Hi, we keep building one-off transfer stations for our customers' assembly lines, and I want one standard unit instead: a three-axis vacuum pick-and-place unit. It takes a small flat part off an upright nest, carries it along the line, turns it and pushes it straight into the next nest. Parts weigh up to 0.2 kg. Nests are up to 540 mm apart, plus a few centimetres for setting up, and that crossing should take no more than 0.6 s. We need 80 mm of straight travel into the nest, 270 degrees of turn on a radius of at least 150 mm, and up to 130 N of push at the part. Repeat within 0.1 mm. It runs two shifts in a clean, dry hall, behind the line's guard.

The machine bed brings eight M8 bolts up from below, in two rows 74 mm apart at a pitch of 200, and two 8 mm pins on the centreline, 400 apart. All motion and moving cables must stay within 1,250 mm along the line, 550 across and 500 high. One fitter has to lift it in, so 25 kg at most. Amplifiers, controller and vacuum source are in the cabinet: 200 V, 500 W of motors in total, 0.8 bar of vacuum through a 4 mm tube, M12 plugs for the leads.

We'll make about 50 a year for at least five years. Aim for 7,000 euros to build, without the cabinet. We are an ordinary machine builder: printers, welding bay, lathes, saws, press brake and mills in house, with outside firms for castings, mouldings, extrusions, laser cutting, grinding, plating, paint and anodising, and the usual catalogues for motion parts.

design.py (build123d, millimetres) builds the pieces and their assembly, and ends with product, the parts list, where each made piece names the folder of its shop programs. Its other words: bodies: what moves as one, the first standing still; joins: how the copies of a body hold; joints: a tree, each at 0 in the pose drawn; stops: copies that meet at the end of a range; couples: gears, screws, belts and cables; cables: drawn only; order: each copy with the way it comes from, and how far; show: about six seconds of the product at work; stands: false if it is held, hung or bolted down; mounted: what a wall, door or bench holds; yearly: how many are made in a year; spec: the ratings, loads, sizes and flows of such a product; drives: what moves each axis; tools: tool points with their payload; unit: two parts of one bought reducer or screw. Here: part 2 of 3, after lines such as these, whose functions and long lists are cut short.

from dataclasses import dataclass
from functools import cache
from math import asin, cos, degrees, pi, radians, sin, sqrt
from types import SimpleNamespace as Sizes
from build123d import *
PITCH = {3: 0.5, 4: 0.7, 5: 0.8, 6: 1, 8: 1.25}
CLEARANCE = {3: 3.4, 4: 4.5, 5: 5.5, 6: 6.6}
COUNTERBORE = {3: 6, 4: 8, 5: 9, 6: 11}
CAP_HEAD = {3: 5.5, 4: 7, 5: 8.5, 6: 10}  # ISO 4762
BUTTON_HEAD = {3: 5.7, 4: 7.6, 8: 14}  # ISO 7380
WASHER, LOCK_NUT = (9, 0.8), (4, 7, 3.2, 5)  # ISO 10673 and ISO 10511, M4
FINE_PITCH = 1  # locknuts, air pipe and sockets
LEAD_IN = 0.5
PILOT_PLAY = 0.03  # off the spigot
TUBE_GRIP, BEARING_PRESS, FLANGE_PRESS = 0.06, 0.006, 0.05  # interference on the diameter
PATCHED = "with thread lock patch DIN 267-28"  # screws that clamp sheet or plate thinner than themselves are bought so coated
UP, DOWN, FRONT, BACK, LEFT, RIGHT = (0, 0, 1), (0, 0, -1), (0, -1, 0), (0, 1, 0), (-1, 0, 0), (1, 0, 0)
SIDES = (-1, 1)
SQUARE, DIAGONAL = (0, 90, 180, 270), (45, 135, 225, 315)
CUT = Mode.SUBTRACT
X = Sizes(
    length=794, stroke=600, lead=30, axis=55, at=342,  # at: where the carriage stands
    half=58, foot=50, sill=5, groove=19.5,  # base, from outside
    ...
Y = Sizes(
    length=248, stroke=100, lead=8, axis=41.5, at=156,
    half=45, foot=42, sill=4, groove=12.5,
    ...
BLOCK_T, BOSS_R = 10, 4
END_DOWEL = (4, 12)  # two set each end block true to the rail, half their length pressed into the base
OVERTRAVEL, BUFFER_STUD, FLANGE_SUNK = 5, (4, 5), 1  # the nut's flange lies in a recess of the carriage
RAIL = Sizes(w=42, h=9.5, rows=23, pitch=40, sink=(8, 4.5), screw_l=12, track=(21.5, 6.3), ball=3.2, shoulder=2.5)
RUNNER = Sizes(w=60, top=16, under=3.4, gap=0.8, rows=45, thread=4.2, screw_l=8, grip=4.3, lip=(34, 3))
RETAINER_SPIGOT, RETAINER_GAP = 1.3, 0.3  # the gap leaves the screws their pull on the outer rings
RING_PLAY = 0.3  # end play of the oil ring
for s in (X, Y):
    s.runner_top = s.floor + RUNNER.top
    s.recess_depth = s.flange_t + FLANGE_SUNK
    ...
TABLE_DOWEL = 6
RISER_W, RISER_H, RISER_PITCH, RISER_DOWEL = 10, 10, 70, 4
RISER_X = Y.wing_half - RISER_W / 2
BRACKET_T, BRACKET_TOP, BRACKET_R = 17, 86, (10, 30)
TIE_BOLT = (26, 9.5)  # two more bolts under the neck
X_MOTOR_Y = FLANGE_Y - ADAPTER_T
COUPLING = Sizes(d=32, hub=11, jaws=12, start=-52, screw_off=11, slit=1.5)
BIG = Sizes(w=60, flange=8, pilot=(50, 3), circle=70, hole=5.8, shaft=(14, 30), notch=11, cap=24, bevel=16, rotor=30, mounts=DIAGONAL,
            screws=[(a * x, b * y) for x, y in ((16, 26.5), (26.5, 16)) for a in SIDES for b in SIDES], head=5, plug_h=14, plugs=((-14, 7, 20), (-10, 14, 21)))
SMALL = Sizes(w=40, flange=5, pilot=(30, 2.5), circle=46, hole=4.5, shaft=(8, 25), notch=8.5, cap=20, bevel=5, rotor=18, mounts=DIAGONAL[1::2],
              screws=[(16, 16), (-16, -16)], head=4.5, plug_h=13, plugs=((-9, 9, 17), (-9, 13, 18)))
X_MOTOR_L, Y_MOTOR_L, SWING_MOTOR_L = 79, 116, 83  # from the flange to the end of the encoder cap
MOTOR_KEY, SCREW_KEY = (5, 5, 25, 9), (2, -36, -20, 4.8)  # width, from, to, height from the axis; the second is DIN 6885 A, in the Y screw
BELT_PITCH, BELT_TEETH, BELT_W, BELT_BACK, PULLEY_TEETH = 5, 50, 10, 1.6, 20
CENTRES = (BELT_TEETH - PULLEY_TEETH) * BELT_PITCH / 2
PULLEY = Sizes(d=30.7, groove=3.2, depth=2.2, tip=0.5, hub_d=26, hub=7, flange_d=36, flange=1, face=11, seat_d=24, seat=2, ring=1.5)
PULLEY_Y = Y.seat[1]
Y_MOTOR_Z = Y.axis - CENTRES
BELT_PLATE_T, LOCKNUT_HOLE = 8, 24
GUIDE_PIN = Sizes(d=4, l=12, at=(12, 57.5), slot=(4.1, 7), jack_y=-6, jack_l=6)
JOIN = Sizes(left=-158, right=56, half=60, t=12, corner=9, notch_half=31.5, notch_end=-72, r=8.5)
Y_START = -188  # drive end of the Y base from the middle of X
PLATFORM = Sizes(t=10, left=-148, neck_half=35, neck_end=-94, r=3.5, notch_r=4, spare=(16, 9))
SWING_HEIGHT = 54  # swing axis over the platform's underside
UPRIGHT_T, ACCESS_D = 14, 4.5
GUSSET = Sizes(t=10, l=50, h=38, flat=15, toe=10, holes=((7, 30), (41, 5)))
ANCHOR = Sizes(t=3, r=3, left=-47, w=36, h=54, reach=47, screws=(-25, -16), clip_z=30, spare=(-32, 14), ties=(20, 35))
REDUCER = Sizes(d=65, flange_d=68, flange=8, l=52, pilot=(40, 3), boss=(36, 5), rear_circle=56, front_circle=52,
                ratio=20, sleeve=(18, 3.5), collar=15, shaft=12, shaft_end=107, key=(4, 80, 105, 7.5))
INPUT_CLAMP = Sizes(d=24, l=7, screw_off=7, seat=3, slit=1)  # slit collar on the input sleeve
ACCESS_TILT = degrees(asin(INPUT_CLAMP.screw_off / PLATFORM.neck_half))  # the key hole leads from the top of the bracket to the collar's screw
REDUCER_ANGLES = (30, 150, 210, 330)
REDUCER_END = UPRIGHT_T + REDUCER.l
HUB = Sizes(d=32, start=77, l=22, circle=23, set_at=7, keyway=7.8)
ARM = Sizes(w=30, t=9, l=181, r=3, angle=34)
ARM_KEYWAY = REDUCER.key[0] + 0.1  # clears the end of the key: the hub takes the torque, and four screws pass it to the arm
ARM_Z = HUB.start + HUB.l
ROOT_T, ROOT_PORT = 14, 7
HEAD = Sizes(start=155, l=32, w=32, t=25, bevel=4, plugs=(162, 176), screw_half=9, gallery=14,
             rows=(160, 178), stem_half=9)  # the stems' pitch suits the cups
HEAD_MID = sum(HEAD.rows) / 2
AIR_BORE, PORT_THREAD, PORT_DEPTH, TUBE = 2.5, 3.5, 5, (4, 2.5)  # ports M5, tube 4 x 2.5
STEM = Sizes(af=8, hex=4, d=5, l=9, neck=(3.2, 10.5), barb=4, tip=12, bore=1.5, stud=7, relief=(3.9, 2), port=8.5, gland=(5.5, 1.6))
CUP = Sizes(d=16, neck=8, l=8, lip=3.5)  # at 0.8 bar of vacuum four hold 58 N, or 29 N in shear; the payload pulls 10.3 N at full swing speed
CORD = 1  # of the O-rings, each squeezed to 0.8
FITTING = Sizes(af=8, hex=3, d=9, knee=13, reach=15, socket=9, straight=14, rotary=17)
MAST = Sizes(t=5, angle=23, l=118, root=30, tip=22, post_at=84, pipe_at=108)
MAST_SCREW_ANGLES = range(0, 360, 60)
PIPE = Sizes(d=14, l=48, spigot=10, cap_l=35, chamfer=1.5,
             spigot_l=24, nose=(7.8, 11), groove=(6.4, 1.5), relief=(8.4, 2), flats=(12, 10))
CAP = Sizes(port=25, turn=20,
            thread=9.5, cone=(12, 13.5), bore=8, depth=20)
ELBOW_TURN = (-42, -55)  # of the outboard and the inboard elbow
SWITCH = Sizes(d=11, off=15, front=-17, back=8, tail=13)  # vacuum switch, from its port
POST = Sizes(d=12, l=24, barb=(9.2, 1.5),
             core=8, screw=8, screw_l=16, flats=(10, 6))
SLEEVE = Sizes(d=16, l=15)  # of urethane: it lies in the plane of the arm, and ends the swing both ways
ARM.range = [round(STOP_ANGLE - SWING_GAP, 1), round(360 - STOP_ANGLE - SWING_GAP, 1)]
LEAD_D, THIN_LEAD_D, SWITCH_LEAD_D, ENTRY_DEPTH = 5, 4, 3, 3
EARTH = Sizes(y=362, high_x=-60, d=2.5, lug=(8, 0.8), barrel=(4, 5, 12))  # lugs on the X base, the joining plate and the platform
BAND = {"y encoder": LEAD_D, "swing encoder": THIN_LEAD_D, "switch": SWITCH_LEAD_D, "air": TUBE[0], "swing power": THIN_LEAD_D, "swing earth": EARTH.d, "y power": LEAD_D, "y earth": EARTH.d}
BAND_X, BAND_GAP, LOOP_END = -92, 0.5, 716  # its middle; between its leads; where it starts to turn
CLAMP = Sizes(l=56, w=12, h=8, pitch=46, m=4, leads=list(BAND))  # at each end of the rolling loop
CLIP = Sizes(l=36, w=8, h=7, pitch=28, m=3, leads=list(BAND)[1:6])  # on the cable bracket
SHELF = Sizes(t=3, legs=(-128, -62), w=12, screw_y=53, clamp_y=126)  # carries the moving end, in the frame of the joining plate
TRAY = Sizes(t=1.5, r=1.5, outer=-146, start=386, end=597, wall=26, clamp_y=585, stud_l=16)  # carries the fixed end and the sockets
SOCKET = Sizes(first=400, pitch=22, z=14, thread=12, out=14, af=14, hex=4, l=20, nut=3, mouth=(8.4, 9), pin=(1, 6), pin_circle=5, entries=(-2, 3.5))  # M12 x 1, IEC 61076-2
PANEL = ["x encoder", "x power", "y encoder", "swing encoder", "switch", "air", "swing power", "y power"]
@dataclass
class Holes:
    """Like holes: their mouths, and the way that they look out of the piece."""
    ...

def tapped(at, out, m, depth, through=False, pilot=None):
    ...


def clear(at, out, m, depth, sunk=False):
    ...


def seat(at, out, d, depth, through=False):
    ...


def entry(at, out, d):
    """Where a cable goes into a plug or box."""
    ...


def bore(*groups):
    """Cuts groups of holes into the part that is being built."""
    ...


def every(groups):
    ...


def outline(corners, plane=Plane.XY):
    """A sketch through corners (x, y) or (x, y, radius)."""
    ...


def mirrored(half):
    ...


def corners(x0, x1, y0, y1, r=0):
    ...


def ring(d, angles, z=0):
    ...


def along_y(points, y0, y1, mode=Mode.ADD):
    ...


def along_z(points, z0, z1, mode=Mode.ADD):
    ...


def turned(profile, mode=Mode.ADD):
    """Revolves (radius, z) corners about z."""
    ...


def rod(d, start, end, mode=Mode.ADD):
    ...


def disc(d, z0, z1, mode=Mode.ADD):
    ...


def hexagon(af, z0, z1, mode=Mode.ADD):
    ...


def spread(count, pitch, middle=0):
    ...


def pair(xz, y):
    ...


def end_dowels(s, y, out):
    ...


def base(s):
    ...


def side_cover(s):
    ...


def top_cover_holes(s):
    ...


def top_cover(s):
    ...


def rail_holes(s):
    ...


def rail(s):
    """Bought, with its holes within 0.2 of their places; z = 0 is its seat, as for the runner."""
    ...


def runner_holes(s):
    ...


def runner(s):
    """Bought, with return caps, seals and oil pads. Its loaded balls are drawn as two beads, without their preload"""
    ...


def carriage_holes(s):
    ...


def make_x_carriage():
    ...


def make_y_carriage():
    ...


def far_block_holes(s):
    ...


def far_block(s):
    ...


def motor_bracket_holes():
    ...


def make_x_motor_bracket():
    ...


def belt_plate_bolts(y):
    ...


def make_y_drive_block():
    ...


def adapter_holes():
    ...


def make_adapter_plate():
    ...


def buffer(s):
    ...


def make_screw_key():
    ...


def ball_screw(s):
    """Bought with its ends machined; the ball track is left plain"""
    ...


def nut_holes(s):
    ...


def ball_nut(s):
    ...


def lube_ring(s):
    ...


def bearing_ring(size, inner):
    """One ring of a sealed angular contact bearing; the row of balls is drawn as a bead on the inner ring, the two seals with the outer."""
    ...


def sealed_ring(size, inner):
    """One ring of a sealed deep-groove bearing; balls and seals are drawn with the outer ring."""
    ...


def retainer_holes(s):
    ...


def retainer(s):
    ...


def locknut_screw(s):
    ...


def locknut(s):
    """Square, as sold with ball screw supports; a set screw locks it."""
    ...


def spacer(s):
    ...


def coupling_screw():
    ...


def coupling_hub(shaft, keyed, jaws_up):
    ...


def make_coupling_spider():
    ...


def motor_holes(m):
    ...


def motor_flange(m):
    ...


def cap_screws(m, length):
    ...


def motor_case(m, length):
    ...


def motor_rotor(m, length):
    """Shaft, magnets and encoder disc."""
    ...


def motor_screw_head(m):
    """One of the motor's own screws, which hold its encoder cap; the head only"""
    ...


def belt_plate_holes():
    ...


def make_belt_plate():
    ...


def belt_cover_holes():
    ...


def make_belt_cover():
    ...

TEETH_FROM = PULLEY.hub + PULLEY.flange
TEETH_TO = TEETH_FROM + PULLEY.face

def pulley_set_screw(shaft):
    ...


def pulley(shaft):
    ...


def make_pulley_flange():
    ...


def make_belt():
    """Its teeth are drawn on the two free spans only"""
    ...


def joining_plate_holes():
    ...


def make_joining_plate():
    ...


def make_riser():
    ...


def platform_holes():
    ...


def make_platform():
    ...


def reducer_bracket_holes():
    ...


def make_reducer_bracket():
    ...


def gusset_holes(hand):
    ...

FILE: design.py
def make_front_gusset():
    g = GUSSET
    with BuildPart() as part:
        along_z([(0, -0.5), (g.l, -0.5), (g.l, g.toe), (g.flat, g.h), (0, g.h)], 0, g.t)
        bore(gusset_holes(1))
    return part.part


def make_back_gusset():
    with BuildPart() as part:
        add(mirror(make_front_gusset(), Plane.XZ, mode=Mode.PRIVATE))
    return part.part


def anchor_holes():
    a, middle = ANCHOR, ANCHOR.left + ANCHOR.w / 2
    return Sizes(
        screws=clear([(x, a.t, PLATFORM.t / 2) for x in a.screws], BACK, 4, a.t),
        clip=tapped([(x, a.t, a.clip_z) for x in spread(2, CLIP.pitch, middle)], BACK, 3, a.t, True),
        spare=clear([(a.spare[0], a.t, a.spare[1])], BACK, 4, a.t),
        ties=clear([(middle, y, a.h) for y in a.ties], UP, 4, a.t))


def make_cable_bracket():
    a = ANCHOR
    with BuildPart() as part:
        extrude(outline([(0, 0), (a.t, 0), (a.t, a.h - a.t, a.r), (a.reach, a.h - a.t), (a.reach, a.h), (0, a.h, a.r + a.t)], Plane.YZ.offset(a.left)), a.w, dir=RIGHT)
        bore(*every(anchor_holes()))
    return part.part


# ---------------------------------------------------------------- ball reducer, bought
def reducer_holes():
    return Sizes(rear=Holes(ring(REDUCER.rear_circle, REDUCER_ANGLES, UPRIGHT_T), DOWN, 4, 9),
                 front=Holes(ring(REDUCER.front_circle, [a + MAST.angle for a in MAST_SCREW_ANGLES], REDUCER_END), UP, 4, 10))


def make_reducer_case():
    r, z0, z1 = REDUCER, UPRIGHT_T, REDUCER_END
    pilot, boss, sleeve = (r.pilot[0] - PILOT_PLAY) / 2, (r.boss[0] - PILOT_PLAY) / 2, r.sleeve[0] / 2 + 0.03
    with BuildPart() as part:
        turned([(sleeve, z0 - r.pilot[1]), (pilot - LEAD_IN, z0 - r.pilot[1]), (pilot, z0 - r.pilot[1] + LEAD_IN), (pilot, z0), (r.flange_d / 2, z0),
                (r.flange_d / 2, z0 + r.flange - 1), (r.d / 2 - 1, z0 + r.flange - 1), (r.d / 2 - 1, z0 + r.flange), (r.d / 2, z0 + r.flange), (r.d / 2, z1 - 1), (r.d / 2 - 1, z1),
                (boss, z1), (boss, z1 + r.boss[1] - LEAD_IN), (boss - LEAD_IN, z1 + r.boss[1]), (r.collar / 2 + 0.1, z1 + r.boss[1]), (r.collar / 2 + 0.1, z1),
                (12.53, z1), (12.53, 52), (26, 52), (26, 28), (sleeve, 28)])
        bore(*every(reducer_holes()))
    return part.part


def input_clamp_screw():
    c = INPUT_CLAMP
    return Holes([(c.screw_off, c.d / 2, UPRIGHT_T / 2)], BACK, CLEARANCE[3], c.d / 2, sink=(COUNTERBORE[3], c.d / 2 - c.seat))


def make_reducer_input():
    """Sleeve with its clamp collar, and eccentric; the wave discs and their balls are left out"""
    (d, start), c = REDUCER.sleeve, INPUT_CLAMP
    with BuildPart() as part:
        disc(d, start, 28.05)
        disc(c.d, start, start + c.l)
        disc(24, 28.05, 31)
        rod(16, (1, 0, 31), (1, 0, 39.95))  # eccentric
        disc(SMALL.shaft[0], start, SMALL.shaft[1] + 1, CUT)
        along_z(corners(0, c.d, -c.slit / 2, c.slit / 2), start, SMALL.shaft[1] - 5, CUT)
        bore(input_clamp_screw())
        rod(3, (c.screw_off, 0, UPRIGHT_T / 2), (c.screw_off, -c.d / 2, UPRIGHT_T / 2), CUT)
    return part.part


def make_reducer_output():
    r = REDUCER
    width, start, end, height = r.key
    with BuildPart() as part:
        turned([(0, 40), (25, 40), (25, 51.95), (12.5, 51.95), (12.5, REDUCER_END - 0.05), (r.collar / 2, REDUCER_END - 0.05), (r.collar / 2, HUB.start),
                (r.shaft / 2, HUB.start), (r.shaft / 2, r.shaft_end - LEAD_IN), (r.shaft / 2 - LEAD_IN, r.shaft_end), (0, r.shaft_end)])
        along_z(corners(-width / 2, width / 2, 0, height), start, end)
    return part.part


# ---------------------------------------------------------------- arm and head
def hub_holes():
    r, reach = HUB.d / 2, (HUB.d - REDUCER.shaft) / 2 + 1
    return Sizes(
        bore=seat((0, 0, 0), DOWN, REDUCER.shaft, HUB.l, True),
        arm=tapped(ring(HUB.circle, DIAGONAL, HUB.l), UP, 4, 9),
        on_key=tapped([(0, r, HUB.set_at)], BACK, 4, reach, True), on_shaft=tapped([(r, 0, HUB.set_at)], RIGHT, 4, reach, True))


def hub_profile():
    r, c = HUB.d / 2, LEAD_IN
    return [(r - c, 0), (r, c), (r, HUB.l - c), (r - c, HUB.l)]


def make_hub():
    with BuildPart() as part:
        turned([(0, 0), *hub_profile(), (0, HUB.l)])
        bore(*every(hub_holes()))
        along_z(corners(-REDUCER.key[0] / 2, REDUCER.key[0] / 2, 0, HUB.keyway), 0, HUB.l, CUT)
    return part.part


def head_screws(z):
    return [(side * HEAD.screw_half, HEAD_MID, z) for side in SIDES]


def arm_holes():
    return Sizes(shaft=seat((0, 0, 0), DOWN, REDUCER.shaft, ARM.t, True), hub=clear(ring(HUB.circle, DIAGONAL), DOWN, 4, ARM.t), head=clear(head_screws(0), DOWN, 4, ARM.t, True))


def make_arm():
    with BuildPart() as part:
        along_z(corners(-ARM.w / 2, ARM.w / 2, -ARM.w / 2, ARM.l, ARM.r), 0, ARM.t)
        bore(*every(arm_holes()))
        along_z(corners(-ARM_KEYWAY / 2, ARM_KEYWAY / 2, 0, HUB.keyway), 0, ARM.t, CUT)
    return part.part


def port(at, out, pilot):
    return tapped(at, out, 5, PORT_DEPTH, pilot=pilot)


def root_block_holes():
    return Sizes(
        bolts=clear(ring(HUB.circle, DIAGONAL, ROOT_T), UP, 4, ROOT_T, True),
        inlet=port([(0, 0, ROOT_T)], UP, ROOT_T - ROOT_PORT + 2),
        outlet=port([(0, ARM.w / 2, ROOT_PORT)], BACK, 7),
        passage=Holes([(0, ARM.w / 2, ROOT_PORT)], BACK, AIR_BORE, ARM.w / 2 + 1))


def make_root_block():
    with BuildPart() as part:
        along_z(corners(-ARM.w / 2, ARM.w / 2, -ARM.w / 2, ARM.w / 2, ARM.r), 0, ROOT_T)
        bore(*every(root_block_holes()))
    return part.part


def head_holes():
    h = HEAD
    rows = [(h.w / 2, y, h.gallery) for y in h.plugs]
    stems = tapped([(side * h.stem_half, y, h.t) for y in h.rows for side in SIDES], UP, 5, STEM.port, pilot=h.t - h.gallery + 1.5)
    stems.sink = STEM.gland
    return Sizes(
        screws=tapped(head_screws(0), DOWN, 4, 9, pilot=10.5),
        stems=stems,
        inlet=port([(0, h.start, h.gallery)], FRONT, 7),
        main=Holes([(0, h.start, h.gallery)], FRONT, AIR_BORE, h.plugs[1] - h.start),
        plugs=tapped(rows, RIGHT, 4, 5.2, pilot=6.3),  # the plugs are set in anaerobic thread sealant
        cross=Holes(rows, RIGHT, AIR_BORE, h.w / 2 + h.stem_half + AIR_BORE))


def make_head_block():
    h, top = HEAD, HEAD.start + HEAD.l
    with BuildPart() as part:
        along_z(mirrored([(h.w / 2, h.start), (h.w / 2, top - h.bevel), (h.w / 2 - h.bevel, top)]), 0, h.t)
        bore(*every(head_holes()))
    return part.part


def stem_profile():
    """From the hexagon to the tip."""
    r, neck, barb = STEM.d / 2, STEM.neck[0] / 2, STEM.barb / 2
    return [(r, STEM.hex), (r, STEM.l), (neck, STEM.l), (neck, STEM.neck[1]), (barb, STEM.neck[1]), (barb, STEM.tip - 1), (neck, STEM.tip)]


def stud_profile():
    """M5 with its relief, from the tip to the hexagon."""
    relief, width = STEM.relief[0] / 2, STEM.relief[1]
    return [(relief, -STEM.stud), (2.5, 2.5 - relief - STEM.stud), (2.5, -width), (relief, -width), (relief, 0)]


def make_stem():
    with BuildPart() as part:
        hexagon(STEM.af, 0, STEM.hex)
        turned([(0, STEM.hex), *stem_profile(), (0, STEM.tip)])
        turned([(0, -STEM.stud), *stud_profile(), (0, 0)])
        disc(STEM.bore, -STEM.stud, STEM.tip, CUT)
    return part.part


def make_suction_cup():
    c, socket = CUP, [(r, z - STEM.l) for r, z in stem_profile()[2:]]
    with BuildPart() as part:
        turned([(c.neck / 2, 0), (c.neck / 2, c.l - c.lip), (c.d / 2, c.l - 0.4), (c.d / 2 - 0.4, c.l), (STEM.bore / 2, c.l - c.lip + 0.5),
                (STEM.bore / 2, STEM.tip - STEM.l), *socket[::-1]])
    return part.part


# ---------------------------------------------------------------- second arm with air pipe, vacuum switch and stop
def mast_holes():
    t = MAST.t
    return Sizes(
        boss=Holes([(0, 0, t)], UP, REDUCER.boss[0] + 0.2, t, through=True),
        screws=clear(ring(REDUCER.front_circle, MAST_SCREW_ANGLES, t), UP, 4, t),
        post=Holes([(0, MAST.post_at, t)], UP, POST.screw + 0.5, t, through=True),
        pipe=Holes([(0, MAST.pipe_at, t)], UP, PIPE.spigot + 0.3, t, through=True))


def make_sensor_arm():
    m = MAST
    with BuildPart() as part:
        along_z(mirrored([(m.root / 2, 0), (m.tip / 2, m.l, 5)]), 0, m.t)
        disc(REDUCER.d, 0, m.t)
        bore(*every(mast_holes()))
    return part.part


PIPE_THREAD = (PIPE.nose[1] - PIPE.spigot_l, -MAST.t - 1)
PIPE_GROOVE = (PIPE.groove[1] - PIPE.spigot_l, 2 * PIPE.groove[1] - PIPE.spigot_l)


def pipe_blank():
    """From the tip of the nose to the far end, without its two grooves."""
    p, c = PIPE, LEAD_IN
    r, nose, start = p.spigot / 2, p.nose[0] / 2, PIPE_THREAD[0]
    return [(nose - c, -p.spigot_l), (nose, c - p.spigot_l), (nose, start), (r, start + r - nose), (r, 0), (p.d / 2, 0), (p.d / 2, p.l - p.chamfer), (p.d / 2 - p.chamfer, p.l)]


def flats(af, z0, z1):
    """Cuts two spanner flats, which look along y."""
    for side in SIDES:
        along_z(corners(-af, af, *sorted((side * af / 2, side * af))), z0, z1, CUT)


def make_air_pipe():
    p = PIPE
    with BuildPart() as part:
        turned([(0, -p.spigot_l), *pipe_blank(), (0, p.l)])
        turned(corners(p.groove[0] / 2, p.d, *PIPE_GROOVE), CUT)
        turned(corners(p.relief[0] / 2, p.d, PIPE_THREAD[1], PIPE_THREAD[1] + p.relief[1]), CUT)
        flats(p.flats[0], p.l - p.flats[1], p.l)
        bore(port([(0, 0, p.l)], UP, p.l + p.spigot_l))
    return part.part


def cap_bore():
    """From the mouth, through the thread's core and the cone, to the end of the seal bore."""
    core = (PIPE.spigot - FINE_PITCH) / 2
    return [(core, 0), (core, CAP.cone[0]), (CAP.bore / 2, CAP.cone[1]), (CAP.bore / 2, CAP.depth)]


def switch_port():
    return tapped([(0, -PIPE.flats[0] / 2, CAP.port)], FRONT, 5, PIPE.flats[0] / 2 + 1, pilot=PIPE.flats[0] / 2 + 2.5)  # across the air bore


def make_pipe_cap():
    p = PIPE
    with BuildPart() as part:
        disc(p.d, 0, p.cap_l)
        chamfer(part.faces().sort_by(Axis.Z)[-1].edges(), p.chamfer)
        turned([(0, 0), *cap_bore(), (0, CAP.depth)], CUT)
        disc(p.spigot, 0, CAP.thread, CUT)
        flats(p.flats[0], CAP.depth, p.cap_l)
        bore(port([(0, 0, p.cap_l)], UP, p.cap_l - CAP.depth + 1), switch_port())
    return part.part


def make_switch_stud():
    with BuildPart() as part:
        stud()
        disc(FITTING.af - 0.2, FITTING.hex, SWITCH.off)
        rod(SWITCH.d, (SWITCH.front, 0, SWITCH.off), (SWITCH.back, 0, SWITCH.off), CUT)
        disc(AIR_BORE, -PORT_THREAD, FITTING.hex, CUT)
    return part.part


def make_switch_case():
    """Along z, toward its lead."""
    k = SWITCH
    with BuildPart() as part:
        turned([(0, k.front), (k.d / 2, k.front, 1), (k.d / 2, k.back), (SWITCH_LEAD_D - 0.5, k.tail), (0, k.tail)])
        bore(switch_entry())
    return part.part


def switch_entry():
    return entry((0, 0, SWITCH.tail), UP, SWITCH_LEAD_D)


def post_profile():
    """From the tip to the foot; the sleeve snaps over the barb."""
    p, neck = POST, POST.l + SLEEVE.l
    return [(p.core / 2 - LEAD_IN, neck + p.barb[1]), (p.barb[0] / 2, neck + 0.4), (p.barb[0] / 2, neck), (p.core / 2, neck), (p.core / 2, p.l), (p.d / 2, p.l), (p.d / 2, 0)]


def post_thread():
    return tapped([(0, 0, 0)], DOWN, POST.screw, POST.screw_l - MAST.t + 2)


def make_stop_post():
    p, profile = POST, post_profile()
    with BuildPart() as part:
        turned([(0, profile[0][1]), *profile, (0, 0)])
        flats(p.flats[0], p.l - p.flats[1], p.l)
        bore(post_thread())
    return part.part


# ---------------------------------------------------------------- air fittings, bought: M5 for 4 mm tube
def stud():
    disc(5, -PORT_THREAD, 0)
    hexagon(FITTING.af, 0, FITTING.hex)


def branch(z):
    """The push-in socket of an elbow, toward +y."""
    f = FITTING
    rod(f.d, (0, 0, z), (0, f.reach, z))
    rod(AIR_BORE, (0, 0, z), (0, f.reach, z), CUT)
    rod(TUBE[0] - TUBE_GRIP, (0, f.reach - f.socket, z), (0, f.reach, z), CUT)


def make_elbow():
    f = FITTING
    with BuildPart() as part:
        stud()
        disc(f.d - 0.5, f.hex, f.knee + f.d / 2 + 0.5)
        fillet(part.faces().sort_by(Axis.Z)[-1].edges(), 2.5)
        branch(f.knee)
        disc(AIR_BORE + 0.2, -PORT_THREAD, f.knee + 1.5, CUT)
    return part.part


def make_straight_fitting():
    f = FITTING
    with BuildPart() as part:
        stud()
        disc(f.af - 0.2, f.hex, f.straight)
        disc(AIR_BORE, -PORT_THREAD, f.straight, CUT)
        disc(TUBE[0] - TUBE_GRIP, f.straight - f.socket, f.straight, CUT)
    return part.part


def make_rotary_stud():
    with BuildPart() as part:
        stud()
        turned([(0, FITTING.hex), (3.9, FITTING.hex), (3.9, 6), (3, 6), (3, 9), (4, 9), (4, 12), (3, 12), (3, 14), (0, 14)])
        disc(AIR_BORE, -PORT_THREAD, 14, CUT)
    return part.part


def collar_sleeve(mode):
    f = FITTING
    rod(6, (0, f.reach - 3, f.rotary), (0, f.reach, f.rotary), mode)
    rod(7, (0, f.reach - 4, f.rotary), (0, f.reach - 3, f.rotary), mode)


def make_rotary_elbow():
    f = FITTING
    with BuildPart() as part:
        disc(11, 6.05, f.rotary + 6)
        fillet(part.faces().sort_by(Axis.Z)[-1].edges(), 3)
        branch(f.rotary)
        collar_sleeve(CUT)
        turned([(0, 6), (3.02, 6), (3.02, 8.97), (4.02, 8.97), (4.02, 12.03), (3.02, 12.03), (3.02, f.rotary + 2), (0, f.rotary + 2)], CUT)
    return part.part


def make_release_collar():
    f = FITTING
    with BuildPart() as part:
        rod(f.d + 1.5, (0, f.reach, f.rotary), (0, f.reach + 2.5, f.rotary))
        collar_sleeve(Mode.ADD)
        rod(TUBE[0], (0, f.reach - 4, f.rotary), (0, f.reach + 2.5, f.rotary), CUT)
    return part.part


def tube(start, end, straight, *between):
    """From the floor of one socket to that of another; each place has its z out of the socket."""
    a, b = Plane(start), Plane(end)
    with BuildPart() as part:
        with BuildLine() as path:
            Line(a.origin, a.origin + a.z_dir * straight)
            Spline(a.origin + a.z_dir * straight, *between, b.origin + b.z_dir * straight, tangents=(a.z_dir, -b.z_dir))
            Line(b.origin + b.z_dir * straight, b.origin)
        with BuildSketch(a):
            Circle(TUBE[0] / 2)
            Circle(TUBE[1] / 2, mode=CUT)
        sweep(path=path.wire())
    return part.part


def socket_floor(z):
    return Location((0, FITTING.reach - FITTING.socket, z), (-90, 0, 0))


# ---------------------------------------------------------------- harness
def lanes(c):
    """Where each lead lies across a clamp."""
    edge, found = (sum(BAND[name] + BAND_GAP for name in c.leads) - BAND_GAP) / 2, {}
    for name in c.leads:
        found[name] = edge - BAND[name] / 2
        edge -= BAND[name] + BAND_GAP
    return found


def clamp_holes(c):
    return clear([(x, 0, c.h) for x in spread(2, c.pitch)], UP, c.m, c.h)


def cable_clamp(c):
    """Bought; the leads run along y. Its rubber lining is drawn as it lies pressed round them"""
    with BuildPart() as part:
        along_z(corners(-c.l / 2, c.l / 2, -c.w / 2, c.w / 2, 2), 0, c.h)
        for name, x in lanes(c).items():
            d = BAND[name]
            along_y(corners(x - d / 2, x + d / 2, 0, d / 2), -c.w / 2, c.w / 2, CUT)
            rod(d, (x, -c.w / 2, d / 2), (x, c.w / 2, d / 2), CUT)
        bore(clamp_holes(c))
    return part.part


def shelf_outline():
    """Two legs and a crossbar; the leads of the Y motor rise between the legs."""
    (left, right), half, foot, bar = SHELF.legs, SHELF.w / 2, SHELF.screw_y, SHELF.clamp_y
    return [(left - half, foot - half, 2), (left + half, foot - half, 2), (left + half, bar - half, 4), (right - half, bar - half, 4),
            (right - half, foot - half, 2), (right + half, foot - half, 2), (right + half, bar + half, 4), (left - half, bar + half, 4)]


def shelf_holes():
    t = SHELF.t
    return Sizes(screws=clear([(x, SHELF.screw_y, t) for x in SHELF.legs], UP, 4, t),
                 clamp=tapped([(x, SHELF.clamp_y, t) for x in spread(2, CLAMP.pitch, BAND_X)], UP, CLAMP.m, t, True))


def make_cable_shelf():
    with BuildPart() as part:
        along_z(shelf_outline(), 0, SHELF.t)
        bore(*every(shelf_holes()))
    return part.part


def socket_y(name):
    return SOCKET.first + PANEL.index(name) * SOCKET.pitch


def tray_screws():
    """A driver reaches them through the first and the last socket's hole."""
    return socket_y(PANEL[0]), socket_y(PANEL[-1])


def tray_holes():
    k = TRAY
    return Sizes(
        screws=clear([(-X.half - k.t, y, SOCKET.z) for y in tray_screws()], LEFT, 4, k.t),
        sockets=Holes([(k.outer, socket_y(name), SOCKET.z) for name in PANEL], LEFT, SOCKET.thread + 0.4, k.t, through=True),
        studs=Holes([(x, k.clamp_y, k.t) for x in spread(2, CLAMP.pitch, BAND_X)], UP, CLAMP.m, k.t, through=True))


def make_connector_tray():
    k, inner = TRAY, -X.half
    with BuildPart() as part:
        along_y([(k.outer, k.wall), (k.outer, 0, k.r + k.t), (inner, 0, k.r + k.t), (inner, X.groove), (inner - k.t, X.groove),
                 (inner - k.t, k.t, k.r), (k.outer + k.t, k.t, k.r), (k.outer + k.t, k.wall)], k.start, k.end)
        bore(*every(tray_holes()))
    return part.part


def socket_entries(earthed):
    """Of the lead, and on a power inlet of the earth wire beside it."""
    lead_y, earth_y = SOCKET.entries
    return [entry((0, lead_y * earthed, -SOCKET.l), DOWN, LEAD_D)] + [entry((0, earth_y, -SOCKET.l), DOWN, EARTH.d)] * earthed


def panel_body():
    """z = 0 is the inner face of the wall, and the host's plug comes from +z."""
    k = SOCKET
    turned([(0, -k.l), (k.af / 2 - 0.1, -k.l), (k.af / 2 - 0.1, 0), (k.thread / 2, 0), (k.thread / 2, k.out - LEAD_IN), (k.thread / 2 - LEAD_IN, k.out), (0, k.out)])
    hexagon(k.af, -k.hex, 0)


def panel_connector(poles, earthed=False):
    """Bought. It has the pins, so that the host's live cable ends in a socket."""
    k, (d, depth) = SOCKET, SOCKET.mouth
    with BuildPart() as part:
        panel_body()
        disc(d, k.out - depth, k.out, CUT)
        rod(1.5, (d / 2, 0, k.out - depth), (d / 2, 0, k.out - 1))  # key
        for x, y, z in ring(k.pin_circle, [(n + 0.5) * 360 / poles for n in range(poles)], k.out - depth):
            rod(k.pin[0], (x, y, z), (x, y, z + k.pin[1]))
        bore(*socket_entries(earthed))
    return part.part


def make_air_union():
    k, f = SOCKET, FITTING
    with BuildPart() as part:
        panel_body()
        disc(AIR_BORE, -k.l, k.out, CUT)
        for z in (-k.l, k.out - f.socket):
            disc(TUBE[0], z, z + f.socket, CUT)
    return part.part


def make_panel_nut():
    with BuildPart() as part:
        hexagon(SOCKET.af, 0, SOCKET.nut)
        disc(SOCKET.thread, 0, SOCKET.nut, CUT)
    return part.part


def lug_entry():
    d, _, end = EARTH.barrel
    return entry((0, -end, d / 2), FRONT, EARTH.d)


def make_earth_lug():
    (ring_d, t), (d, start, end) = EARTH.lug, EARTH.barrel
    with BuildPart() as part:
        disc(ring_d, 0, t)
        along_z(corners(-d / 2 + 0.5, d / 2 - 0.5, -start - 1, 0), 0, t)
        rod(d - 0.2, (0, -start, d / 2), (0, -end, d / 2))
        bore(clear([(0, 0, t)], UP, 4, t), lug_entry())
    return part.part


# ---------------------------------------------------------------- standard parts
@cache
def cap_screw(m, length):
    with BuildPart() as part:
        turned([(0, -length), (m / 2 - 0.12 * m, -length), (m / 2, 0.12 * m - length), (m / 2, 0), (CAP_HEAD[m] / 2, 0), (CAP_HEAD[m] / 2, 0.9 * m), (0.45 * CAP_HEAD[m], m), (0, m)])
        hexagon({3: 2.5, 4: 3, 5: 4, 6: 5}[m], 0.45 * m, m, CUT)
    return part.part


@cache
def button_screw(m, length):
    r, h = BUTTON_HEAD[m] / 2, 0.55 * m
    with BuildPart() as part:
        turned([(0, -length), (m / 2 - 0.12 * m, -length), (m / 2, 0.12 * m - length), (m / 2, 0), (r, 0), (r, 0.15 * h), (0.75 * r, 0.72 * h, 0.6 * m), (0.42 * r, h), (0, h)])
        hexagon({3: 2, 4: 2.5, 8: 5}[m], 0.4 * h, h, CUT)
    return part.part


@cache
def sunk_screw(m, length):
    with BuildPart() as part:
        turned([(0, -length), (m / 2 - 0.1 * m, -length), (m / 2, 0.1 * m - length), (m / 2, -0.62 * m), (1.12 * m, 0), (0, 0)])
        hexagon({3: 2, 4: 2.5}[m], -0.44 * m, 0, CUT)
    return part.part


@cache
def set_screw(m, length):
    with BuildPart() as part:
        turned([(0, -length), (m / 2 - 0.12 * m, -length), (m / 2, 0.12 * m - length), (m / 2, 0), (0, 0)])
        hexagon(m / 2, -m / 2, 0, CUT)
    return part.part


@cache
def dowel(d, length):
    with BuildPart() as part:
        disc(d, 0, length)
        chamfer(part.edges().filter_by(GeomType.CIRCLE), d / 10)
    return part.part


def make_clamp_stud():
    """Pressed in flush with the underside of the tray."""
    with BuildPart() as part:
        disc(CLAMP.m, 0, TRAY.stud_l)
        chamfer(part.faces().sort_by(Axis.Z)[-1].edges(), 0.12 * CLAMP.m)
    return part.part


def make_belt_plate_screw():
    """With its captive washer."""
    with BuildPart() as part:
        add(cap_screw(4, 16).moved(Pos(0, 0, WASHER[1])))
        disc(WASHER[0], 0, WASHER[1])
    return part.part


def make_lock_nut():
    m, af, height, top = LOCK_NUT
    with BuildPart() as part:
        hexagon(af, 0, height)
        turned([(m / 2, 0), (af / 2, 0), (0.6 * af, 0.07 * af), (0.6 * af, height - 0.07 * af), (af / 2, height), (m / 2, height)], Mode.INTERSECT)
        turned([(m / 2, height), (0.47 * af, height), (0.4 * af, top), (m / 2, top)])
    return part.part


def make_stop_sleeve():
    with BuildPart() as part:
        turned([(POST.core / 2, 0), (SLEEVE.d / 2, 0, 1), (SLEEVE.d / 2, SLEEVE.l, 1), (POST.core / 2, SLEEVE.l)])
    return part.part


def o_ring(inner, cord):
    """Left round, so it lies 0.1 into each side of its gland"""
    with BuildPart() as part:
        Torus((inner + cord) / 2, cord / 2)
    return part.part


def e_clip(s):
    groove, outside, t = s.clip
    with BuildPart() as part:
        turned(corners(groove / 2, outside / 2, 0, t))
        along_z(corners(0, outside, -0.42 * groove, 0.42 * groove), 0, t, CUT)
    return part.part


# ---------------------------------------------------------------- the pieces that both slides have, each in its size
def make_x_base(): return base(X)
def make_y_base(): return base(Y)
def make_x_side_cover(): return side_cover(X)
def make_y_side_cover(): return side_cover(Y)
def make_x_top_cover(): return top_cover(X)
def make_y_top_cover(): return top_cover(Y)
def make_x_far_block(): return far_block(X)
def make_y_far_block(): return far_block(Y)
def make_x_retainer(): return retainer(X)
def make_y_retainer(): return retainer(Y)
def make_x_spacer(): return spacer(X)
def make_y_spacer(): return spacer(Y)
def make_motor_pulley(): return pulley(BIG.shaft[0])
def make_screw_pulley(): return pulley(Y.seat_d)


# ---------------------------------------------------------------- places
HALF_TURN = Rot(0, 0, 180)
X.frame = Location()
AT_JOIN = Pos(0, X.at, X.wing_top)
Y.frame = AT_JOIN * Location((Y_START, 0, JOIN.t), (0, 0, -90))
for s in (X, Y):
    s.table = s.frame * Pos(0, s.at, 0)
    s.middle = s.frame * Pos(0, s.length / 2, 0)
    s.far = s.frame * Pos(0, s.length, 0) * HALF_TURN
    s.shaft = s.frame * Location((0, 0, s.axis), (-90, 0, 0))
    s.nut = s.shaft * Pos(0, 0, s.at - s.carriage / 2 + s.recess_depth)
    s.retainer = s.shaft * Pos(0, 0, s.boss + RETAINER_GAP)
    s.lock = s.shaft * Pos(0, 0, s.locknut_at - s.locknut[1])
    s.rail = s.middle * Pos(0, 0, s.floor)
    s.runners = [s.table * Pos(0, y, s.floor) for y in spread(2, s.runner_pitch)]
    s.thrusts = [s.shaft * Pos(0, 0, s.thrust_start + k * s.thrust[2]) for k in range(2)]
AT_X_MOTOR = X.shaft * Pos(0, 0, X_MOTOR_Y)
AT_HUBS = [X.shaft * Pos(0, 0, COUPLING.start + k * (COUPLING.hub + COUPLING.jaws)) for k in range(2)]
AT_BELT_PLATE = Y.frame * Pos(0, -BLOCK_T, 0)
AT_Y_MOTOR = AT_BELT_PLATE * Plane((0, 0, Y_MOTOR_Z), x_dir=UP, z_dir=FRONT).location
AT_PULLEYS = [Y.frame * Plane((0, PULLEY_Y, z), x_dir=RIGHT, z_dir=FRONT).location for z in (Y_MOTOR_Z, Y.axis)]
AT_PLATFORM = AT_JOIN * Pos(Y_START + Y.at, 0, JOIN.t + Y.wing_top + RISER_H)
AT_GUSSETS = [AT_PLATFORM * Location((PLATFORM.left, side * PLATFORM.neck_half, 0), (-90 * side, 0, 0)) for side in SIDES]
AT_ANCHOR = AT_PLATFORM * Pos(0, Y.wing_half, 0)
AT_CLIP = AT_ANCHOR * Plane((ANCHOR.left + ANCHOR.w / 2, ANCHOR.t, ANCHOR.clip_z), x_dir=RIGHT, z_dir=BACK).location
AT_SHELF = AT_JOIN * Pos(0, 0, JOIN.t)
AT_CLAMPS = [AT_SHELF * Pos(BAND_X, SHELF.clamp_y, SHELF.t), Pos(BAND_X, TRAY.clamp_y, TRAY.t)]

AT_SOCKETS = {name: Location((TRAY.outer + TRAY.t, socket_y(name), SOCKET.z), (0, -90, 0)) for name in PANEL}
AT_EARTHS = [Plane((-X.half, EARTH.y, SOCKET.z), x_dir=DOWN, z_dir=LEFT).location, AT_JOIN * Pos(joining_plate_holes().harness.at[-1]) * HALF_TURN,
             AT_ANCHOR * Plane((EARTH.high_x, 0, PLATFORM.t / 2), x_dir=RIGHT, z_dir=BACK).location]
AT_SWING = AT_PLATFORM * Plane((PLATFORM.left + UPRIGHT_T, 0, SWING_HEIGHT), x_dir=FRONT, z_dir=LEFT).location
AT_SWING_MOTOR = AT_SWING * Rot(0, 0, 90)
AT_INPUT = AT_SWING * Rot(0, 0, ACCESS_TILT)
ON_MAST = AT_SWING * Rot(0, 0, MAST.angle)
AT_MAST = ON_MAST * Pos(0, 0, REDUCER_END)
ON_POST = ON_MAST * Pos(0, MAST.post_at, 0)
AT_POST = ON_POST * Pos(0, 0, REDUCER_END + MAST.t)
AT_PIPE = AT_MAST * Pos(0, MAST.pipe_at, MAST.t)
AT_CAP = AT_MAST * Location((0, MAST.pipe_at, 0), (0, 180, CAP.turn))
AT_SWITCH = AT_CAP * Plane(switch_port().at[0], x_dir=UP, z_dir=FRONT).location
AT_SWITCH_CASE = AT_SWITCH * Location((0, 0, SWITCH.off), (0, 90, 0))
AT_ELBOWS = [AT_PIPE * Location((0, 0, PIPE.l), (0, 0, 180 - ELBOW_TURN[0])), AT_CAP * Location((0, 0, PIPE.cap_l), (0, 0, 180 + ELBOW_TURN[1] - CAP.turn))]
ON_ARM = AT_SWING * Rot(0, 0, -ARM.angle)
AT_HUB, AT_ARM, AT_ROOT = (ON_ARM * Pos(0, 0, z) for z in (HUB.start, ARM_Z, ARM_Z + ARM.t))
ROTARY_Z = ARM_Z + ARM.t + ROOT_T
AT_ROTARY = AT_SWING * Location((0, 0, ROTARY_Z), (0, 0, -14))
ARM_PORTS = root_block_holes().outlet.places() + head_holes().inlet.places()


def make_supply_tube():
    return tube(AT_SWING.inverse() * AT_ROTARY * socket_floor(FITTING.rotary), AT_SWING.inverse() * AT_ELBOWS[0] * socket_floor(FITTING.knee), FITTING.socket + 3)


def make_arm_tube():
    return tube(*[place * Pos(0, 0, FITTING.straight - FITTING.socket) for place in ARM_PORTS], FITTING.socket + 1, (-7, 66, 3), (-7, 98, 4))


def at(places, piece):
    return [place * piece for place in places]


def into(frames, holes, piece, proud=0):
    """A copy in each hole of a group."""
    return [frame * place * piece for frame in (frames if isinstance(frames, list) else [frames]) for place in holes.places(proud)]


def sockets(*names):
    return [AT_SOCKETS[name] for name in names]


def cap_heads(frame, m, length):
    return at([frame * Pos(p) for p in cap_screws(m, length)], motor_screw_head(m))


if __name__ == "__main__":
    big_flange = motor_flange(BIG)
    assembly = Compound(children=[
        X.frame * make_x_base(),  # X base-1
        X.rail * rail(X),  # X rail-1
        *into(X.rail, rail_holes(X), cap_screw(4, RAIL.screw_l)),  # X rail screw
        *at([X.middle, X.middle * HALF_TURN], make_x_side_cover()),  # X side cover
        X.frame * make_x_top_cover(),  # X top cover-1
        *into(X.frame, top_cover_holes(X), button_screw(4, 8)),  # X cover screw
        X.frame * make_x_motor_bracket(),  # X motor bracket-1
        *into(X.frame, motor_bracket_holes().ends, cap_screw(5, 20)),  # X bracket screw
        *at([Plane(p, z_dir=FRONT).location for p in pair(TIE_BOLT, -BRACKET_T)], cap_screw(5, 25)),  # X tie bolt
        X.far * make_x_far_block(),  # X far block-1
        *into(X.far, far_block_holes(X).ends, cap_screw(5, 14)),  # X far screw
        *into([X.frame, X.far], end_dowels(X, 0, FRONT), dowel(*END_DOWEL), -END_DOWEL[1] / 2),  # X block dowel
        *into([X.frame, X.far], far_block_holes(X).buffers, buffer(X)),  # X buffer
        *at(X.thrusts, bearing_ring(X.thrust, False)),  # X thrust outer ring
        *at(X.thrusts, bearing_ring(X.thrust, True)),  # X thrust inner ring
        X.retainer * make_x_retainer(),  # X retainer-1
        *into(X.retainer, retainer_holes(X), sunk_screw(4, X.retainer_screw_l)),  # X retainer screw
        X.shaft * ball_screw(X),  # X ball screw-1
        X.shaft * Pos(0, 0, X.locknut_at) * make_x_spacer(),  # X spacer-1
        X.lock * locknut(X),  # X locknut-1
        *into(X.lock, locknut_screw(X), set_screw(3, 3), 3 - locknut_screw(X).depth),  # X locknut screw
        X.shaft * Pos(0, 0, X.floating_at) * sealed_ring(X.floating, False),  # X floating outer ring-1
        X.shaft * Pos(0, 0, X.floating_at) * sealed_ring(X.floating, True),  # X floating inner ring-1
        X.shaft * Pos(0, 0, X.floating_at + X.floating[2]) * e_clip(X),  # X circlip-1
        AT_HUBS[0] * coupling_hub(BIG.shaft[0], True, True),  # Coupling motor hub-1
        AT_HUBS[1] * coupling_hub(X.seat_d, False, False),  # Coupling screw hub-1
        AT_HUBS[0] * Pos(0, 0, COUPLING.hub) * make_coupling_spider(),  # Coupling spider-1
        *into(AT_HUBS, coupling_screw(), cap_screw(3, 12)),  # Coupling clamp screw
        AT_X_MOTOR * make_adapter_plate(),  # Adapter plate-1
        *into(AT_X_MOTOR, adapter_holes().bolts, cap_screw(5, 20)),  # Adapter screw
        *into(X.frame, motor_bracket_holes().dowel, dowel(4, 16), -8),  # Adapter dowel
        AT_X_MOTOR * motor_case(BIG, X_MOTOR_L),  # X motor case-1
        AT_X_MOTOR * big_flange,  # X motor flange-1
        AT_X_MOTOR * motor_rotor(BIG, X_MOTOR_L),  # X motor rotor-1
        *cap_heads(AT_X_MOTOR, BIG, X_MOTOR_L),  # X motor cap stud
        *into(AT_X_MOTOR, motor_holes(BIG), cap_screw(5, 20)),  # X motor screw

        X.table * make_x_carriage(),  # X carriage-1
        *at(X.runners, runner(X)),  # X runner
        *into(X.table, carriage_holes(X).runners, cap_screw(4, RUNNER.screw_l)),  # X runner screw
        X.nut * ball_nut(X),  # X ball nut-1
        *into(X.nut, nut_holes(X), cap_screw(4, X.nut_screw_l)),  # X nut screw
        X.nut * Pos(0, 0, X.nut_l + RING_PLAY) * lube_ring(X),  # X oil ring-1
        AT_JOIN * make_joining_plate(),  # Joining plate-1
        *into(AT_JOIN, joining_plate_holes().table, cap_screw(6, 16)),  # Joining screw
        *into(X.table, carriage_holes(X).dowels, dowel(TABLE_DOWEL, 20), -10),  # Table dowel
        *into(AT_JOIN, joining_plate_holes().slide_dowels, dowel(TABLE_DOWEL, 16), -10),  # Y base dowel

        Y.frame * make_y_base(),  # Y base-1
        *into(AT_JOIN, joining_plate_holes().slide, cap_screw(5, 16)),  # Y base screw
        Y.rail * rail(Y),  # Y rail-1
        *into(Y.rail, rail_holes(Y), cap_screw(4, RAIL.screw_l)),  # Y rail screw
        *at([Y.middle, Y.middle * HALF_TURN], make_y_side_cover()),  # Y side cover
        Y.frame * make_y_top_cover(),  # Y top cover-1
        *into(Y.frame, top_cover_holes(Y), button_screw(3, 8)),  # Y cover screw
        Y.frame * make_y_drive_block(),  # Y drive block-1
        Y.far * make_y_far_block(),  # Y far block-1
        *into([Y.frame, Y.far], far_block_holes(Y).ends, cap_screw(4, 14)),  # Y block screw
        *into([Y.frame, Y.far], end_dowels(Y, 0, FRONT), dowel(*END_DOWEL), -END_DOWEL[1] / 2),  # Y block dowel
        *into([Y.frame, Y.far], far_block_holes(Y).buffers, buffer(Y)),  # Y buffer
        *at(Y.thrusts, bearing_ring(Y.thrust, False)),  # Y thrust outer ring
        *at(Y.thrusts, bearing_ring(Y.thrust, True)),  # Y thrust inner ring
        Y.retainer * make_y_retainer(),  # Y retainer-1
        *into(Y.retainer, retainer_holes(Y), sunk_screw(3, Y.retainer_screw_l)),  # Y retainer screw
        Y.shaft * ball_screw(Y),  # Y ball screw-1
        Y.shaft * Pos(0, 0, Y.locknut_at) * make_y_spacer(),  # Y spacer-1
        Y.lock * locknut(Y),  # Y locknut-1
        *into(Y.lock, locknut_screw(Y), set_screw(3, 3), 3 - locknut_screw(Y).depth),  # Y locknut screw
        Y.shaft * Pos(0, 0, Y.floating_at) * sealed_ring(Y.floating, False),  # Y floating outer ring-1
        Y.shaft * Pos(0, 0, Y.floating_at) * sealed_ring(Y.floating, True),  # Y floating inner ring-1
        Y.shaft * Pos(0, 0, Y.floating_at + Y.floating[2]) * e_clip(Y),  # Y circlip-1
        AT_BELT_PLATE * make_belt_plate(),  # Belt plate-1
        *at([AT_BELT_PLATE * Plane(p, z_dir=FRONT).location for p in belt_plate_bolts(-BELT_PLATE_T)], make_belt_plate_screw()),  # Belt plate screw
        *into(AT_BELT_PLATE, belt_plate_holes().pins, dowel(GUIDE_PIN.d, GUIDE_PIN.l), -GUIDE_PIN.l / 2),  # Guide pin
        Y.frame * Pos(0, GUIDE_PIN.jack_y, GUIDE_PIN.at[1] + GUIDE_PIN.d / 2 + GUIDE_PIN.jack_l) * set_screw(4, GUIDE_PIN.jack_l),  # Jack screw-1
        AT_Y_MOTOR * motor_case(BIG, Y_MOTOR_L),  # Y motor case-1
        AT_Y_MOTOR * big_flange,  # Y motor flange-1
        AT_Y_MOTOR * Rot(0, 0, 90) * motor_rotor(BIG, Y_MOTOR_L),  # Y motor rotor-1
        *cap_heads(AT_Y_MOTOR, BIG, Y_MOTOR_L),  # Y motor cap stud
        *into(AT_Y_MOTOR, motor_holes(BIG), cap_screw(5, 16)),  # Y motor screw
        AT_PULLEYS[0] * make_motor_pulley(),  # Motor pulley-1
        AT_PULLEYS[1] * make_screw_pulley(),  # Screw pulley-1
        AT_PULLEYS[0] * Pos(0, 0, TEETH_TO) * make_pulley_flange(),  # Pulley flange-1
        *into(AT_PULLEYS[0], pulley_set_screw(BIG.shaft[0]), set_screw(4, 4), MOTOR_KEY[3] + 4 - PULLEY.hub_d / 2),  # Motor pulley set screw
        Y.shaft * make_screw_key(),  # Screw key-1
        *into(AT_PULLEYS[1], pulley_set_screw(Y.seat_d), set_screw(4, 6), SCREW_KEY[3] + 6 - PULLEY.hub_d / 2),  # Screw pulley set screw
        AT_PULLEYS[0] * Pos(0, CENTRES / 2, TEETH_FROM + (PULLEY.face - BELT_W) / 2) * make_belt(),  # Belt-1
        AT_BELT_PLATE * make_belt_cover(),  # Belt cover-1
        *[copy for holes in every(belt_cover_holes()) for copy in into(AT_BELT_PLATE, holes, button_screw(3, 6))],  # Belt cover screw
        AT_SHELF * make_cable_shelf(),  # Cable shelf-1
        *into(AT_SHELF, shelf_holes().screws, button_screw(4, 12)),  # Shelf screw
        *at(AT_CLAMPS, cable_clamp(CLAMP)),  # Cable clamp
        *into(AT_CLAMPS[0], clamp_holes(CLAMP), button_screw(4, 12)),  # Cable clamp screw
        X.frame * make_connector_tray(),  # Connector tray-1
        *into(X.frame, tray_holes().screws, button_screw(4, 8)),  # Tray screw
        *into(X.frame, tray_holes().studs, make_clamp_stud(), -TRAY.t),  # Cable clamp stud
        *into(AT_CLAMPS[1], clamp_holes(CLAMP), make_lock_nut()),  # Cable clamp nut
        *at(sockets("x power", "y power", "swing power"), panel_connector(4, True)),  # Power inlet
        *at(sockets("x encoder", "y encoder", "swing encoder"), panel_connector(8)),  # Encoder socket
        AT_SOCKETS["switch"] * panel_connector(4),  # Switch socket-1
        AT_SOCKETS["air"] * make_air_union(),  # Air union-1
        *at([place * Pos(0, 0, TRAY.t) for place in sockets(*PANEL)], make_panel_nut()),  # Panel nut
        *at(AT_EARTHS, make_earth_lug()),  # Earth lug
        *at([place * Pos(0, 0, EARTH.lug[1]) for place in AT_EARTHS], button_screw(4, 8)),  # Earth screw

        Y.table * make_y_carriage(),  # Y carriage-1
        *at(Y.runners, runner(Y)),  # Y runner
        *into(Y.table, carriage_holes(Y).runners, cap_screw(4, RUNNER.screw_l)),  # Y runner screw
        Y.nut * ball_nut(Y),  # Y ball nut-1
        *into(Y.nut, nut_holes(Y), cap_screw(3, Y.nut_screw_l)),  # Y nut screw
        Y.nut * Pos(0, 0, Y.nut_l + RING_PLAY) * lube_ring(Y),  # Y oil ring-1
        *at([AT_PLATFORM * Pos(0, side * RISER_X, -RISER_H) for side in SIDES], make_riser()),  # Riser
        *into(Y.table, carriage_holes(Y).dowels, dowel(RISER_DOWEL, 24), -8),  # Riser dowel
        AT_PLATFORM * make_platform(),  # Platform-1
        *into(AT_PLATFORM, platform_holes().table, cap_screw(5, 25)),  # Platform screw
        AT_SWING * make_reducer_bracket(),  # Reducer bracket-1
        *into(AT_PLATFORM, platform_holes().upright, cap_screw(5, 16)),  # Reducer bracket screw
        AT_GUSSETS[0] * make_front_gusset(),  # Front gusset-1
        AT_GUSSETS[1] * make_back_gusset(),  # Back gusset-1
        *[copy for place, hand in zip(AT_GUSSETS, (1, -1)) for copy in into(place, gusset_holes(hand), cap_screw(5, 16))],  # Gusset screw
        AT_ANCHOR * make_cable_bracket(),  # Cable bracket-1
        *into(AT_ANCHOR, anchor_holes().screws, button_screw(4, 10)),  # Cable bracket screw
        AT_CLIP * cable_clamp(CLIP),  # Cable clip-1
        *into(AT_CLIP, clamp_holes(CLIP), button_screw(3, 10)),  # Clip screw
        AT_SWING * make_reducer_case(),  # Reducer case-1
        AT_INPUT * make_reducer_input(),  # Reducer input-1
        ON_ARM * make_reducer_output(),  # Reducer output-1
        *into(AT_SWING, reducer_bracket_holes().reducer, cap_screw(4, 16)),  # Reducer screw
        *into(AT_INPUT, input_clamp_screw(), cap_screw(3, 10)),  # Input clamp screw
        AT_SWING_MOTOR * motor_case(SMALL, SWING_MOTOR_L),  # Swing motor case-1
        AT_SWING_MOTOR * motor_flange(SMALL),  # Swing motor flange-1
        AT_SWING * motor_rotor(SMALL, SWING_MOTOR_L),  # Swing motor rotor-1
        *cap_heads(AT_SWING_MOTOR, SMALL, SWING_MOTOR_L),  # Swing motor cap stud
        *into(AT_SWING_MOTOR, motor_holes(SMALL), cap_screw(4, 12)),  # Swing motor screw
        AT_MAST * make_sensor_arm(),  # Sensor arm-1
        *into(AT_MAST, mast_holes().screws, cap_screw(4, 12)),  # Sensor arm screw
        AT_POST * make_stop_post(),  # Stop post-1
        AT_POST * Pos(0, 0, POST.l) * make_stop_sleeve(),  # Stop sleeve-1
        ON_POST * Location((0, 0, REDUCER_END), (180, 0, 0)) * button_screw(POST.screw, POST.screw_l),  # Stop screw-1
        AT_SWITCH * make_switch_stud(),  # Switch stud-1
        AT_SWITCH_CASE * make_switch_case(),  # Switch case-1
        AT_PIPE * make_air_pipe(),  # Air pipe-1
        AT_CAP * make_pipe_cap(),  # Pipe cap-1
        AT_PIPE * Pos(0, 0, sum(PIPE_GROOVE) / 2) * o_ring(PIPE.groove[0] - 0.2, CORD),  # Pipe seal-1
        *at(AT_ELBOWS, make_elbow()),  # Elbow
        AT_SWING * make_supply_tube(),  # Supply tube-1
        AT_ROTARY * make_rotary_elbow(),  # Rotary elbow-1
        AT_ROTARY * make_release_collar(),  # Release collar-1

        AT_HUB * make_hub(),  # Hub-1
        *into(AT_HUB, hub_holes().on_key, set_screw(4, 8), REDUCER.key[3] + 8 - HUB.d / 2),  # Key set screw
        *into(AT_HUB, hub_holes().on_shaft, set_screw(4, 10)),  # Shaft set screw
        AT_ARM * make_arm(),  # Arm-1
        AT_ROOT * make_root_block(),  # Root block-1
        *into(AT_ROOT, root_block_holes().bolts, cap_screw(4, 25)),  # Arm screw
        AT_ROOT * Pos(0, 0, ROOT_T) * make_rotary_stud(),  # Rotary stud-1
        AT_ROOT * make_head_block(),  # Head block-1
        *into(AT_ARM, arm_holes().head, cap_screw(4, 12)),  # Head screw
        *into(AT_ROOT, head_holes().plugs, set_screw(4, 4)),  # Gallery plug
        *into(AT_ROOT, head_holes().stems, make_stem(), STEM.gland[1]),  # Stem
        *into(AT_ROOT, head_holes().stems, o_ring(STEM.relief[0] - 0.2, CORD), STEM.gland[1] / 2),  # Stem seal
        *into(AT_ROOT, head_holes().stems, make_suction_cup(), STEM.gland[1] + STEM.l),  # Suction cup
        *at([AT_ROOT * place for place in ARM_PORTS], make_straight_fitting()),  # Straight fitting
        AT_ROOT * make_arm_tube(),  # Arm tube-1
    ])

# ---------------------------------------------------------------- the product
ALUMINIUM, EXTRUDED, CREAM = "aluminium 6061-T6", "aluminium 6063-T6", "#d9d3a9 paint"


def made(name, material=ALUMINIUM, finish="aluminium", **more):
    return {name: {"folder": name.lower().replace(" ", "_"), "material": material, "finish": finish, **more}}


def bought(name, sold_as, finish=None, material=None, grams=None, **more):
    given = {"finish": finish, "material": material, "grams": grams, **more}
    return {name: {"bought": sold_as, **{word: value for word, value in given.items() if value is not None}}}


def thread(male, d, start, end, pitch=None):
    return {"male": male, "d": d, "pitch": pitch or PITCH[d], "from": list(start), "to": list(end)}


def threads_of(holes):
    return [thread(False, holes.d, p, Vector(p) - Vector(holes.out) * holes.depth) for p in holes.at]


def servo(n, sold_as, grams):
    return {**bought(f"{n} motor case", sold_as, "#232323 paint", "steel", grams[0]), **bought(f"{n} motor flange", sold_as, "aluminium", "aluminium", grams[1]),
            **bought(f"{n} motor rotor", sold_as, "steel", "steel", grams[2]), **bought(f"{n} motor cap stud", sold_as, "zinc steel", "steel", 0.2)}


def slide_pieces(n, s, thrust, floating, grams):
    m = s.small_screw
    screw = f"rolled ball screw {s.screw_d} x {s.lead} with flanged nut, machined ends, hardened"
    guide = f"profile rail guide {s.runner}, rail {s.rail_l} long with two runners, preloaded, with seals and oil pads"
    thrust = f"sealed angular contact ball bearing {thrust} 2RS, {' x '.join(map(str, s.thrust))}, greased for life, of a matched pair preloaded back to back"
    return {
        **made(f"{n} base", EXTRUDED), **made(f"{n} side cover", EXTRUDED), **made(f"{n} top cover", EXTRUDED), **made(f"{n} far block", finish=CREAM),
        **made(f"{n} carriage", EXTRUDED if s is X else ALUMINIUM),
        **made(f"{n} retainer", "free-cutting steel 11SMnPb30", "blackened steel"), **made(f"{n} spacer", "free-cutting steel 11SMnPb30", "blackened steel"),
        **bought(f"{n} ball screw", screw, "steel", "hardened steel", grams[0], threads=[thread(True, s.journal, (0, 0, s.seat[1]), (0, 0, s.locknut_at + 2), FINE_PITCH)]),
        **bought(f"{n} ball nut", screw, "steel", "hardened steel", grams[1]),
        **bought(f"{n} rail", guide, "steel", "hardened steel", grams[2]), **bought(f"{n} runner", guide, "steel", "hardened steel", grams[3], threads=threads_of(runner_holes(s))),
        **bought(f"{n} oil ring", f"oil-bearing resin ring for a {s.screw_d} mm screw", "white plastic", "HDPE", 2),
        **bought(f"{n} thrust outer ring", thrust, "steel", "hardened steel", grams[4]), **bought(f"{n} thrust inner ring", thrust, "steel", "hardened steel", grams[4]),
        **bought(f"{n} floating outer ring", f"BEARING {floating}"), **bought(f"{n} floating inner ring", f"BEARING {floating}"),
        **bought(f"{n} buffer", f"urethane bumper {s.buffer_d} x {s.buffer_l:g} with M4 stud, 90 Shore A", "black rubber", "TPU", 7, threads=[thread(True, 4, (0, 0, 0), (0, 0, -BUFFER_STUD[1]))]),
        **bought(f"{n} locknut", f"square bearing locknut M{s.journal}x1, {s.locknut[0]} x {s.locknut[1]}", "blackened steel", "steel", s.journal,
                 threads=[thread(False, s.journal, (0, 0, 0), (0, 0, s.locknut[1]), FINE_PITCH), *threads_of(locknut_screw(s))]),
        **bought(f"{n} locknut screw", "ISO4026 M3x3"), **bought(f"{n} circlip", f"DIN6799 {s.clip[0]}"),
        **bought(f"{n} rail screw", f"ISO4762 M4x{RAIL.screw_l}"), **bought(f"{n} runner screw", f"ISO4762 M4x{RUNNER.screw_l}"), **bought(f"{n} block dowel", "ISO2338 {}x{}".format(*END_DOWEL)),
        **bought(f"{n} nut screw", f"ISO4762 M{m}x{s.nut_screw_l}"), **bought(f"{n} retainer screw", f"ISO10642 M{m}x{s.retainer_screw_l}"),
        **bought(f"{n} cover screw", f"ISO7380 M{s.cover_screw}x8 {PATCHED}", "zinc steel")}


FASTENERS = {
    "X bracket screw": "ISO4762 M5x20", "X tie bolt": "ISO4762 M5x25", "X far screw": "ISO4762 M5x14", "Coupling clamp screw": "ISO4762 M3x12",
    "Adapter screw": "ISO4762 M5x20", "Adapter dowel": "ISO2338 4x16", "X motor screw": "ISO4762 M5x20", "Joining screw": "ISO4762 M6x16",
    "Table dowel": "ISO2338 6x20", "Y base dowel": "ISO2338 6x16", "Y base screw": "ISO4762 M5x16", "Y block screw": "ISO4762 M4x14",
    "Guide pin": "ISO2338 4x12", "Jack screw": "ISO4026 M4x6", "Y motor screw": "ISO4762 M5x16", "Motor pulley set screw": "ISO4026 M4x4",
    "Screw pulley set screw": "ISO4026 M4x6", "Belt cover screw": f"ISO7380 M3x6 {PATCHED}", "Earth screw": "ISO7380 M4x8",
    "Shelf screw": f"ISO7380 M4x12 {PATCHED}", "Cable clamp screw": "ISO7380 M4x12", "Tray screw": f"ISO7380 M4x8 {PATCHED}", "Cable clamp stud": "STUD M4x16", "Cable clamp nut": "ISO10511 M4",
    "Riser dowel": "ISO2338 4x24", "Platform screw": "ISO4762 M5x25", "Reducer bracket screw": "ISO4762 M5x16", "Gusset screw": "ISO4762 M5x16",
    "Cable bracket screw": f"ISO7380 M4x10 {PATCHED}", "Clip screw": "ISO7380 M3x10", "Reducer screw": "ISO4762 M4x16", "Input clamp screw": "ISO4762 M3x10", "Stop screw": f"ISO7380 M8x16 {PATCHED}",
    "Swing motor screw": "ISO4762 M4x12", "Sensor arm screw": "ISO4762 M4x12", "Key set screw": "ISO4026 M4x8", "Shaft set screw": "ISO4026 M4x10",
    "Arm screw": "ISO4762 M4x25", "Head screw": "ISO4762 M4x12", "Gallery plug": "ISO4026 M4x4"}
JAW_COUPLING, BALL_REDUCER = "backlash-free jaw coupling 32 x 34, clamp hubs, bores 14 and 10", "ball reducer 65 mm, 20:1, input bore 8 with clamp collar, sealed"
VACUUM_SWITCH, ROTARY = "vacuum switch, 0 to -1 bar, M5 port, 24 V 80 mA, PNP, with lead", "rotary push-in elbow M5 for 4 mm tube, sealed, ball bearing"
M5_STUD = [thread(True, 5, (0, 0, 0), (0, 0, -PORT_THREAD))]
PANEL_THREAD = [thread(True, SOCKET.thread, (0, 0, 0), (0, 0, SOCKET.out), FINE_PITCH)]
CLAMP_THREAD = [thread(False, 3, (COUPLING.screw_off, COUPLING.slit / 2, COUPLING.hub / 2), (COUPLING.screw_off, 10, COUPLING.hub / 2))]

pieces = {
    **slide_pieces("X", X, 7001, 6000, (1230, 270, 2260, 215, 10)), **slide_pieces("Y", Y, 7900, 608, (225, 115, 690, 143, 5)),
    **made("X motor bracket", finish=CREAM), **made("Y drive block", finish=CREAM), **made("Belt plate", finish=CREAM), **made("Belt cover", "steel DC01", CREAM),
    **made("Adapter plate"), **made("Joining plate"), **made("Motor pulley"), **made("Screw pulley"), **made("Pulley flange"),
    **made("Riser"), **made("Platform"), **made("Reducer bracket"), **made("Front gusset"), **made("Back gusset"),
    **made("Cable bracket", "structural steel S355", "#b4bcb6 paint"), **made("Sensor arm", "structural steel S355", "#b9a892 nickel"),
    **made("Cable shelf", "structural steel S355", "#b4bcb6 paint"), **made("Connector tray", "galvanised steel DX51D", "zinc steel"), **made("Stop post", "steel C45", "#b9a892 nickel"),
    **made("Hub", "steel C45", "nickel"), **made("Arm"), **made("Root block"), **made("Head block", threads=threads_of(head_holes().stems)),
    **made("Stem", "brass C360", "nickel", threads=[thread(True, 5, (0, 0, -STEM.relief[1]), (0, 0, -STEM.stud))]),
    **made("Air pipe", "brass C360", "#b9a08c nickel", threads=[thread(True, PIPE.spigot, *[(0, 0, z) for z in PIPE_THREAD], FINE_PITCH)]),
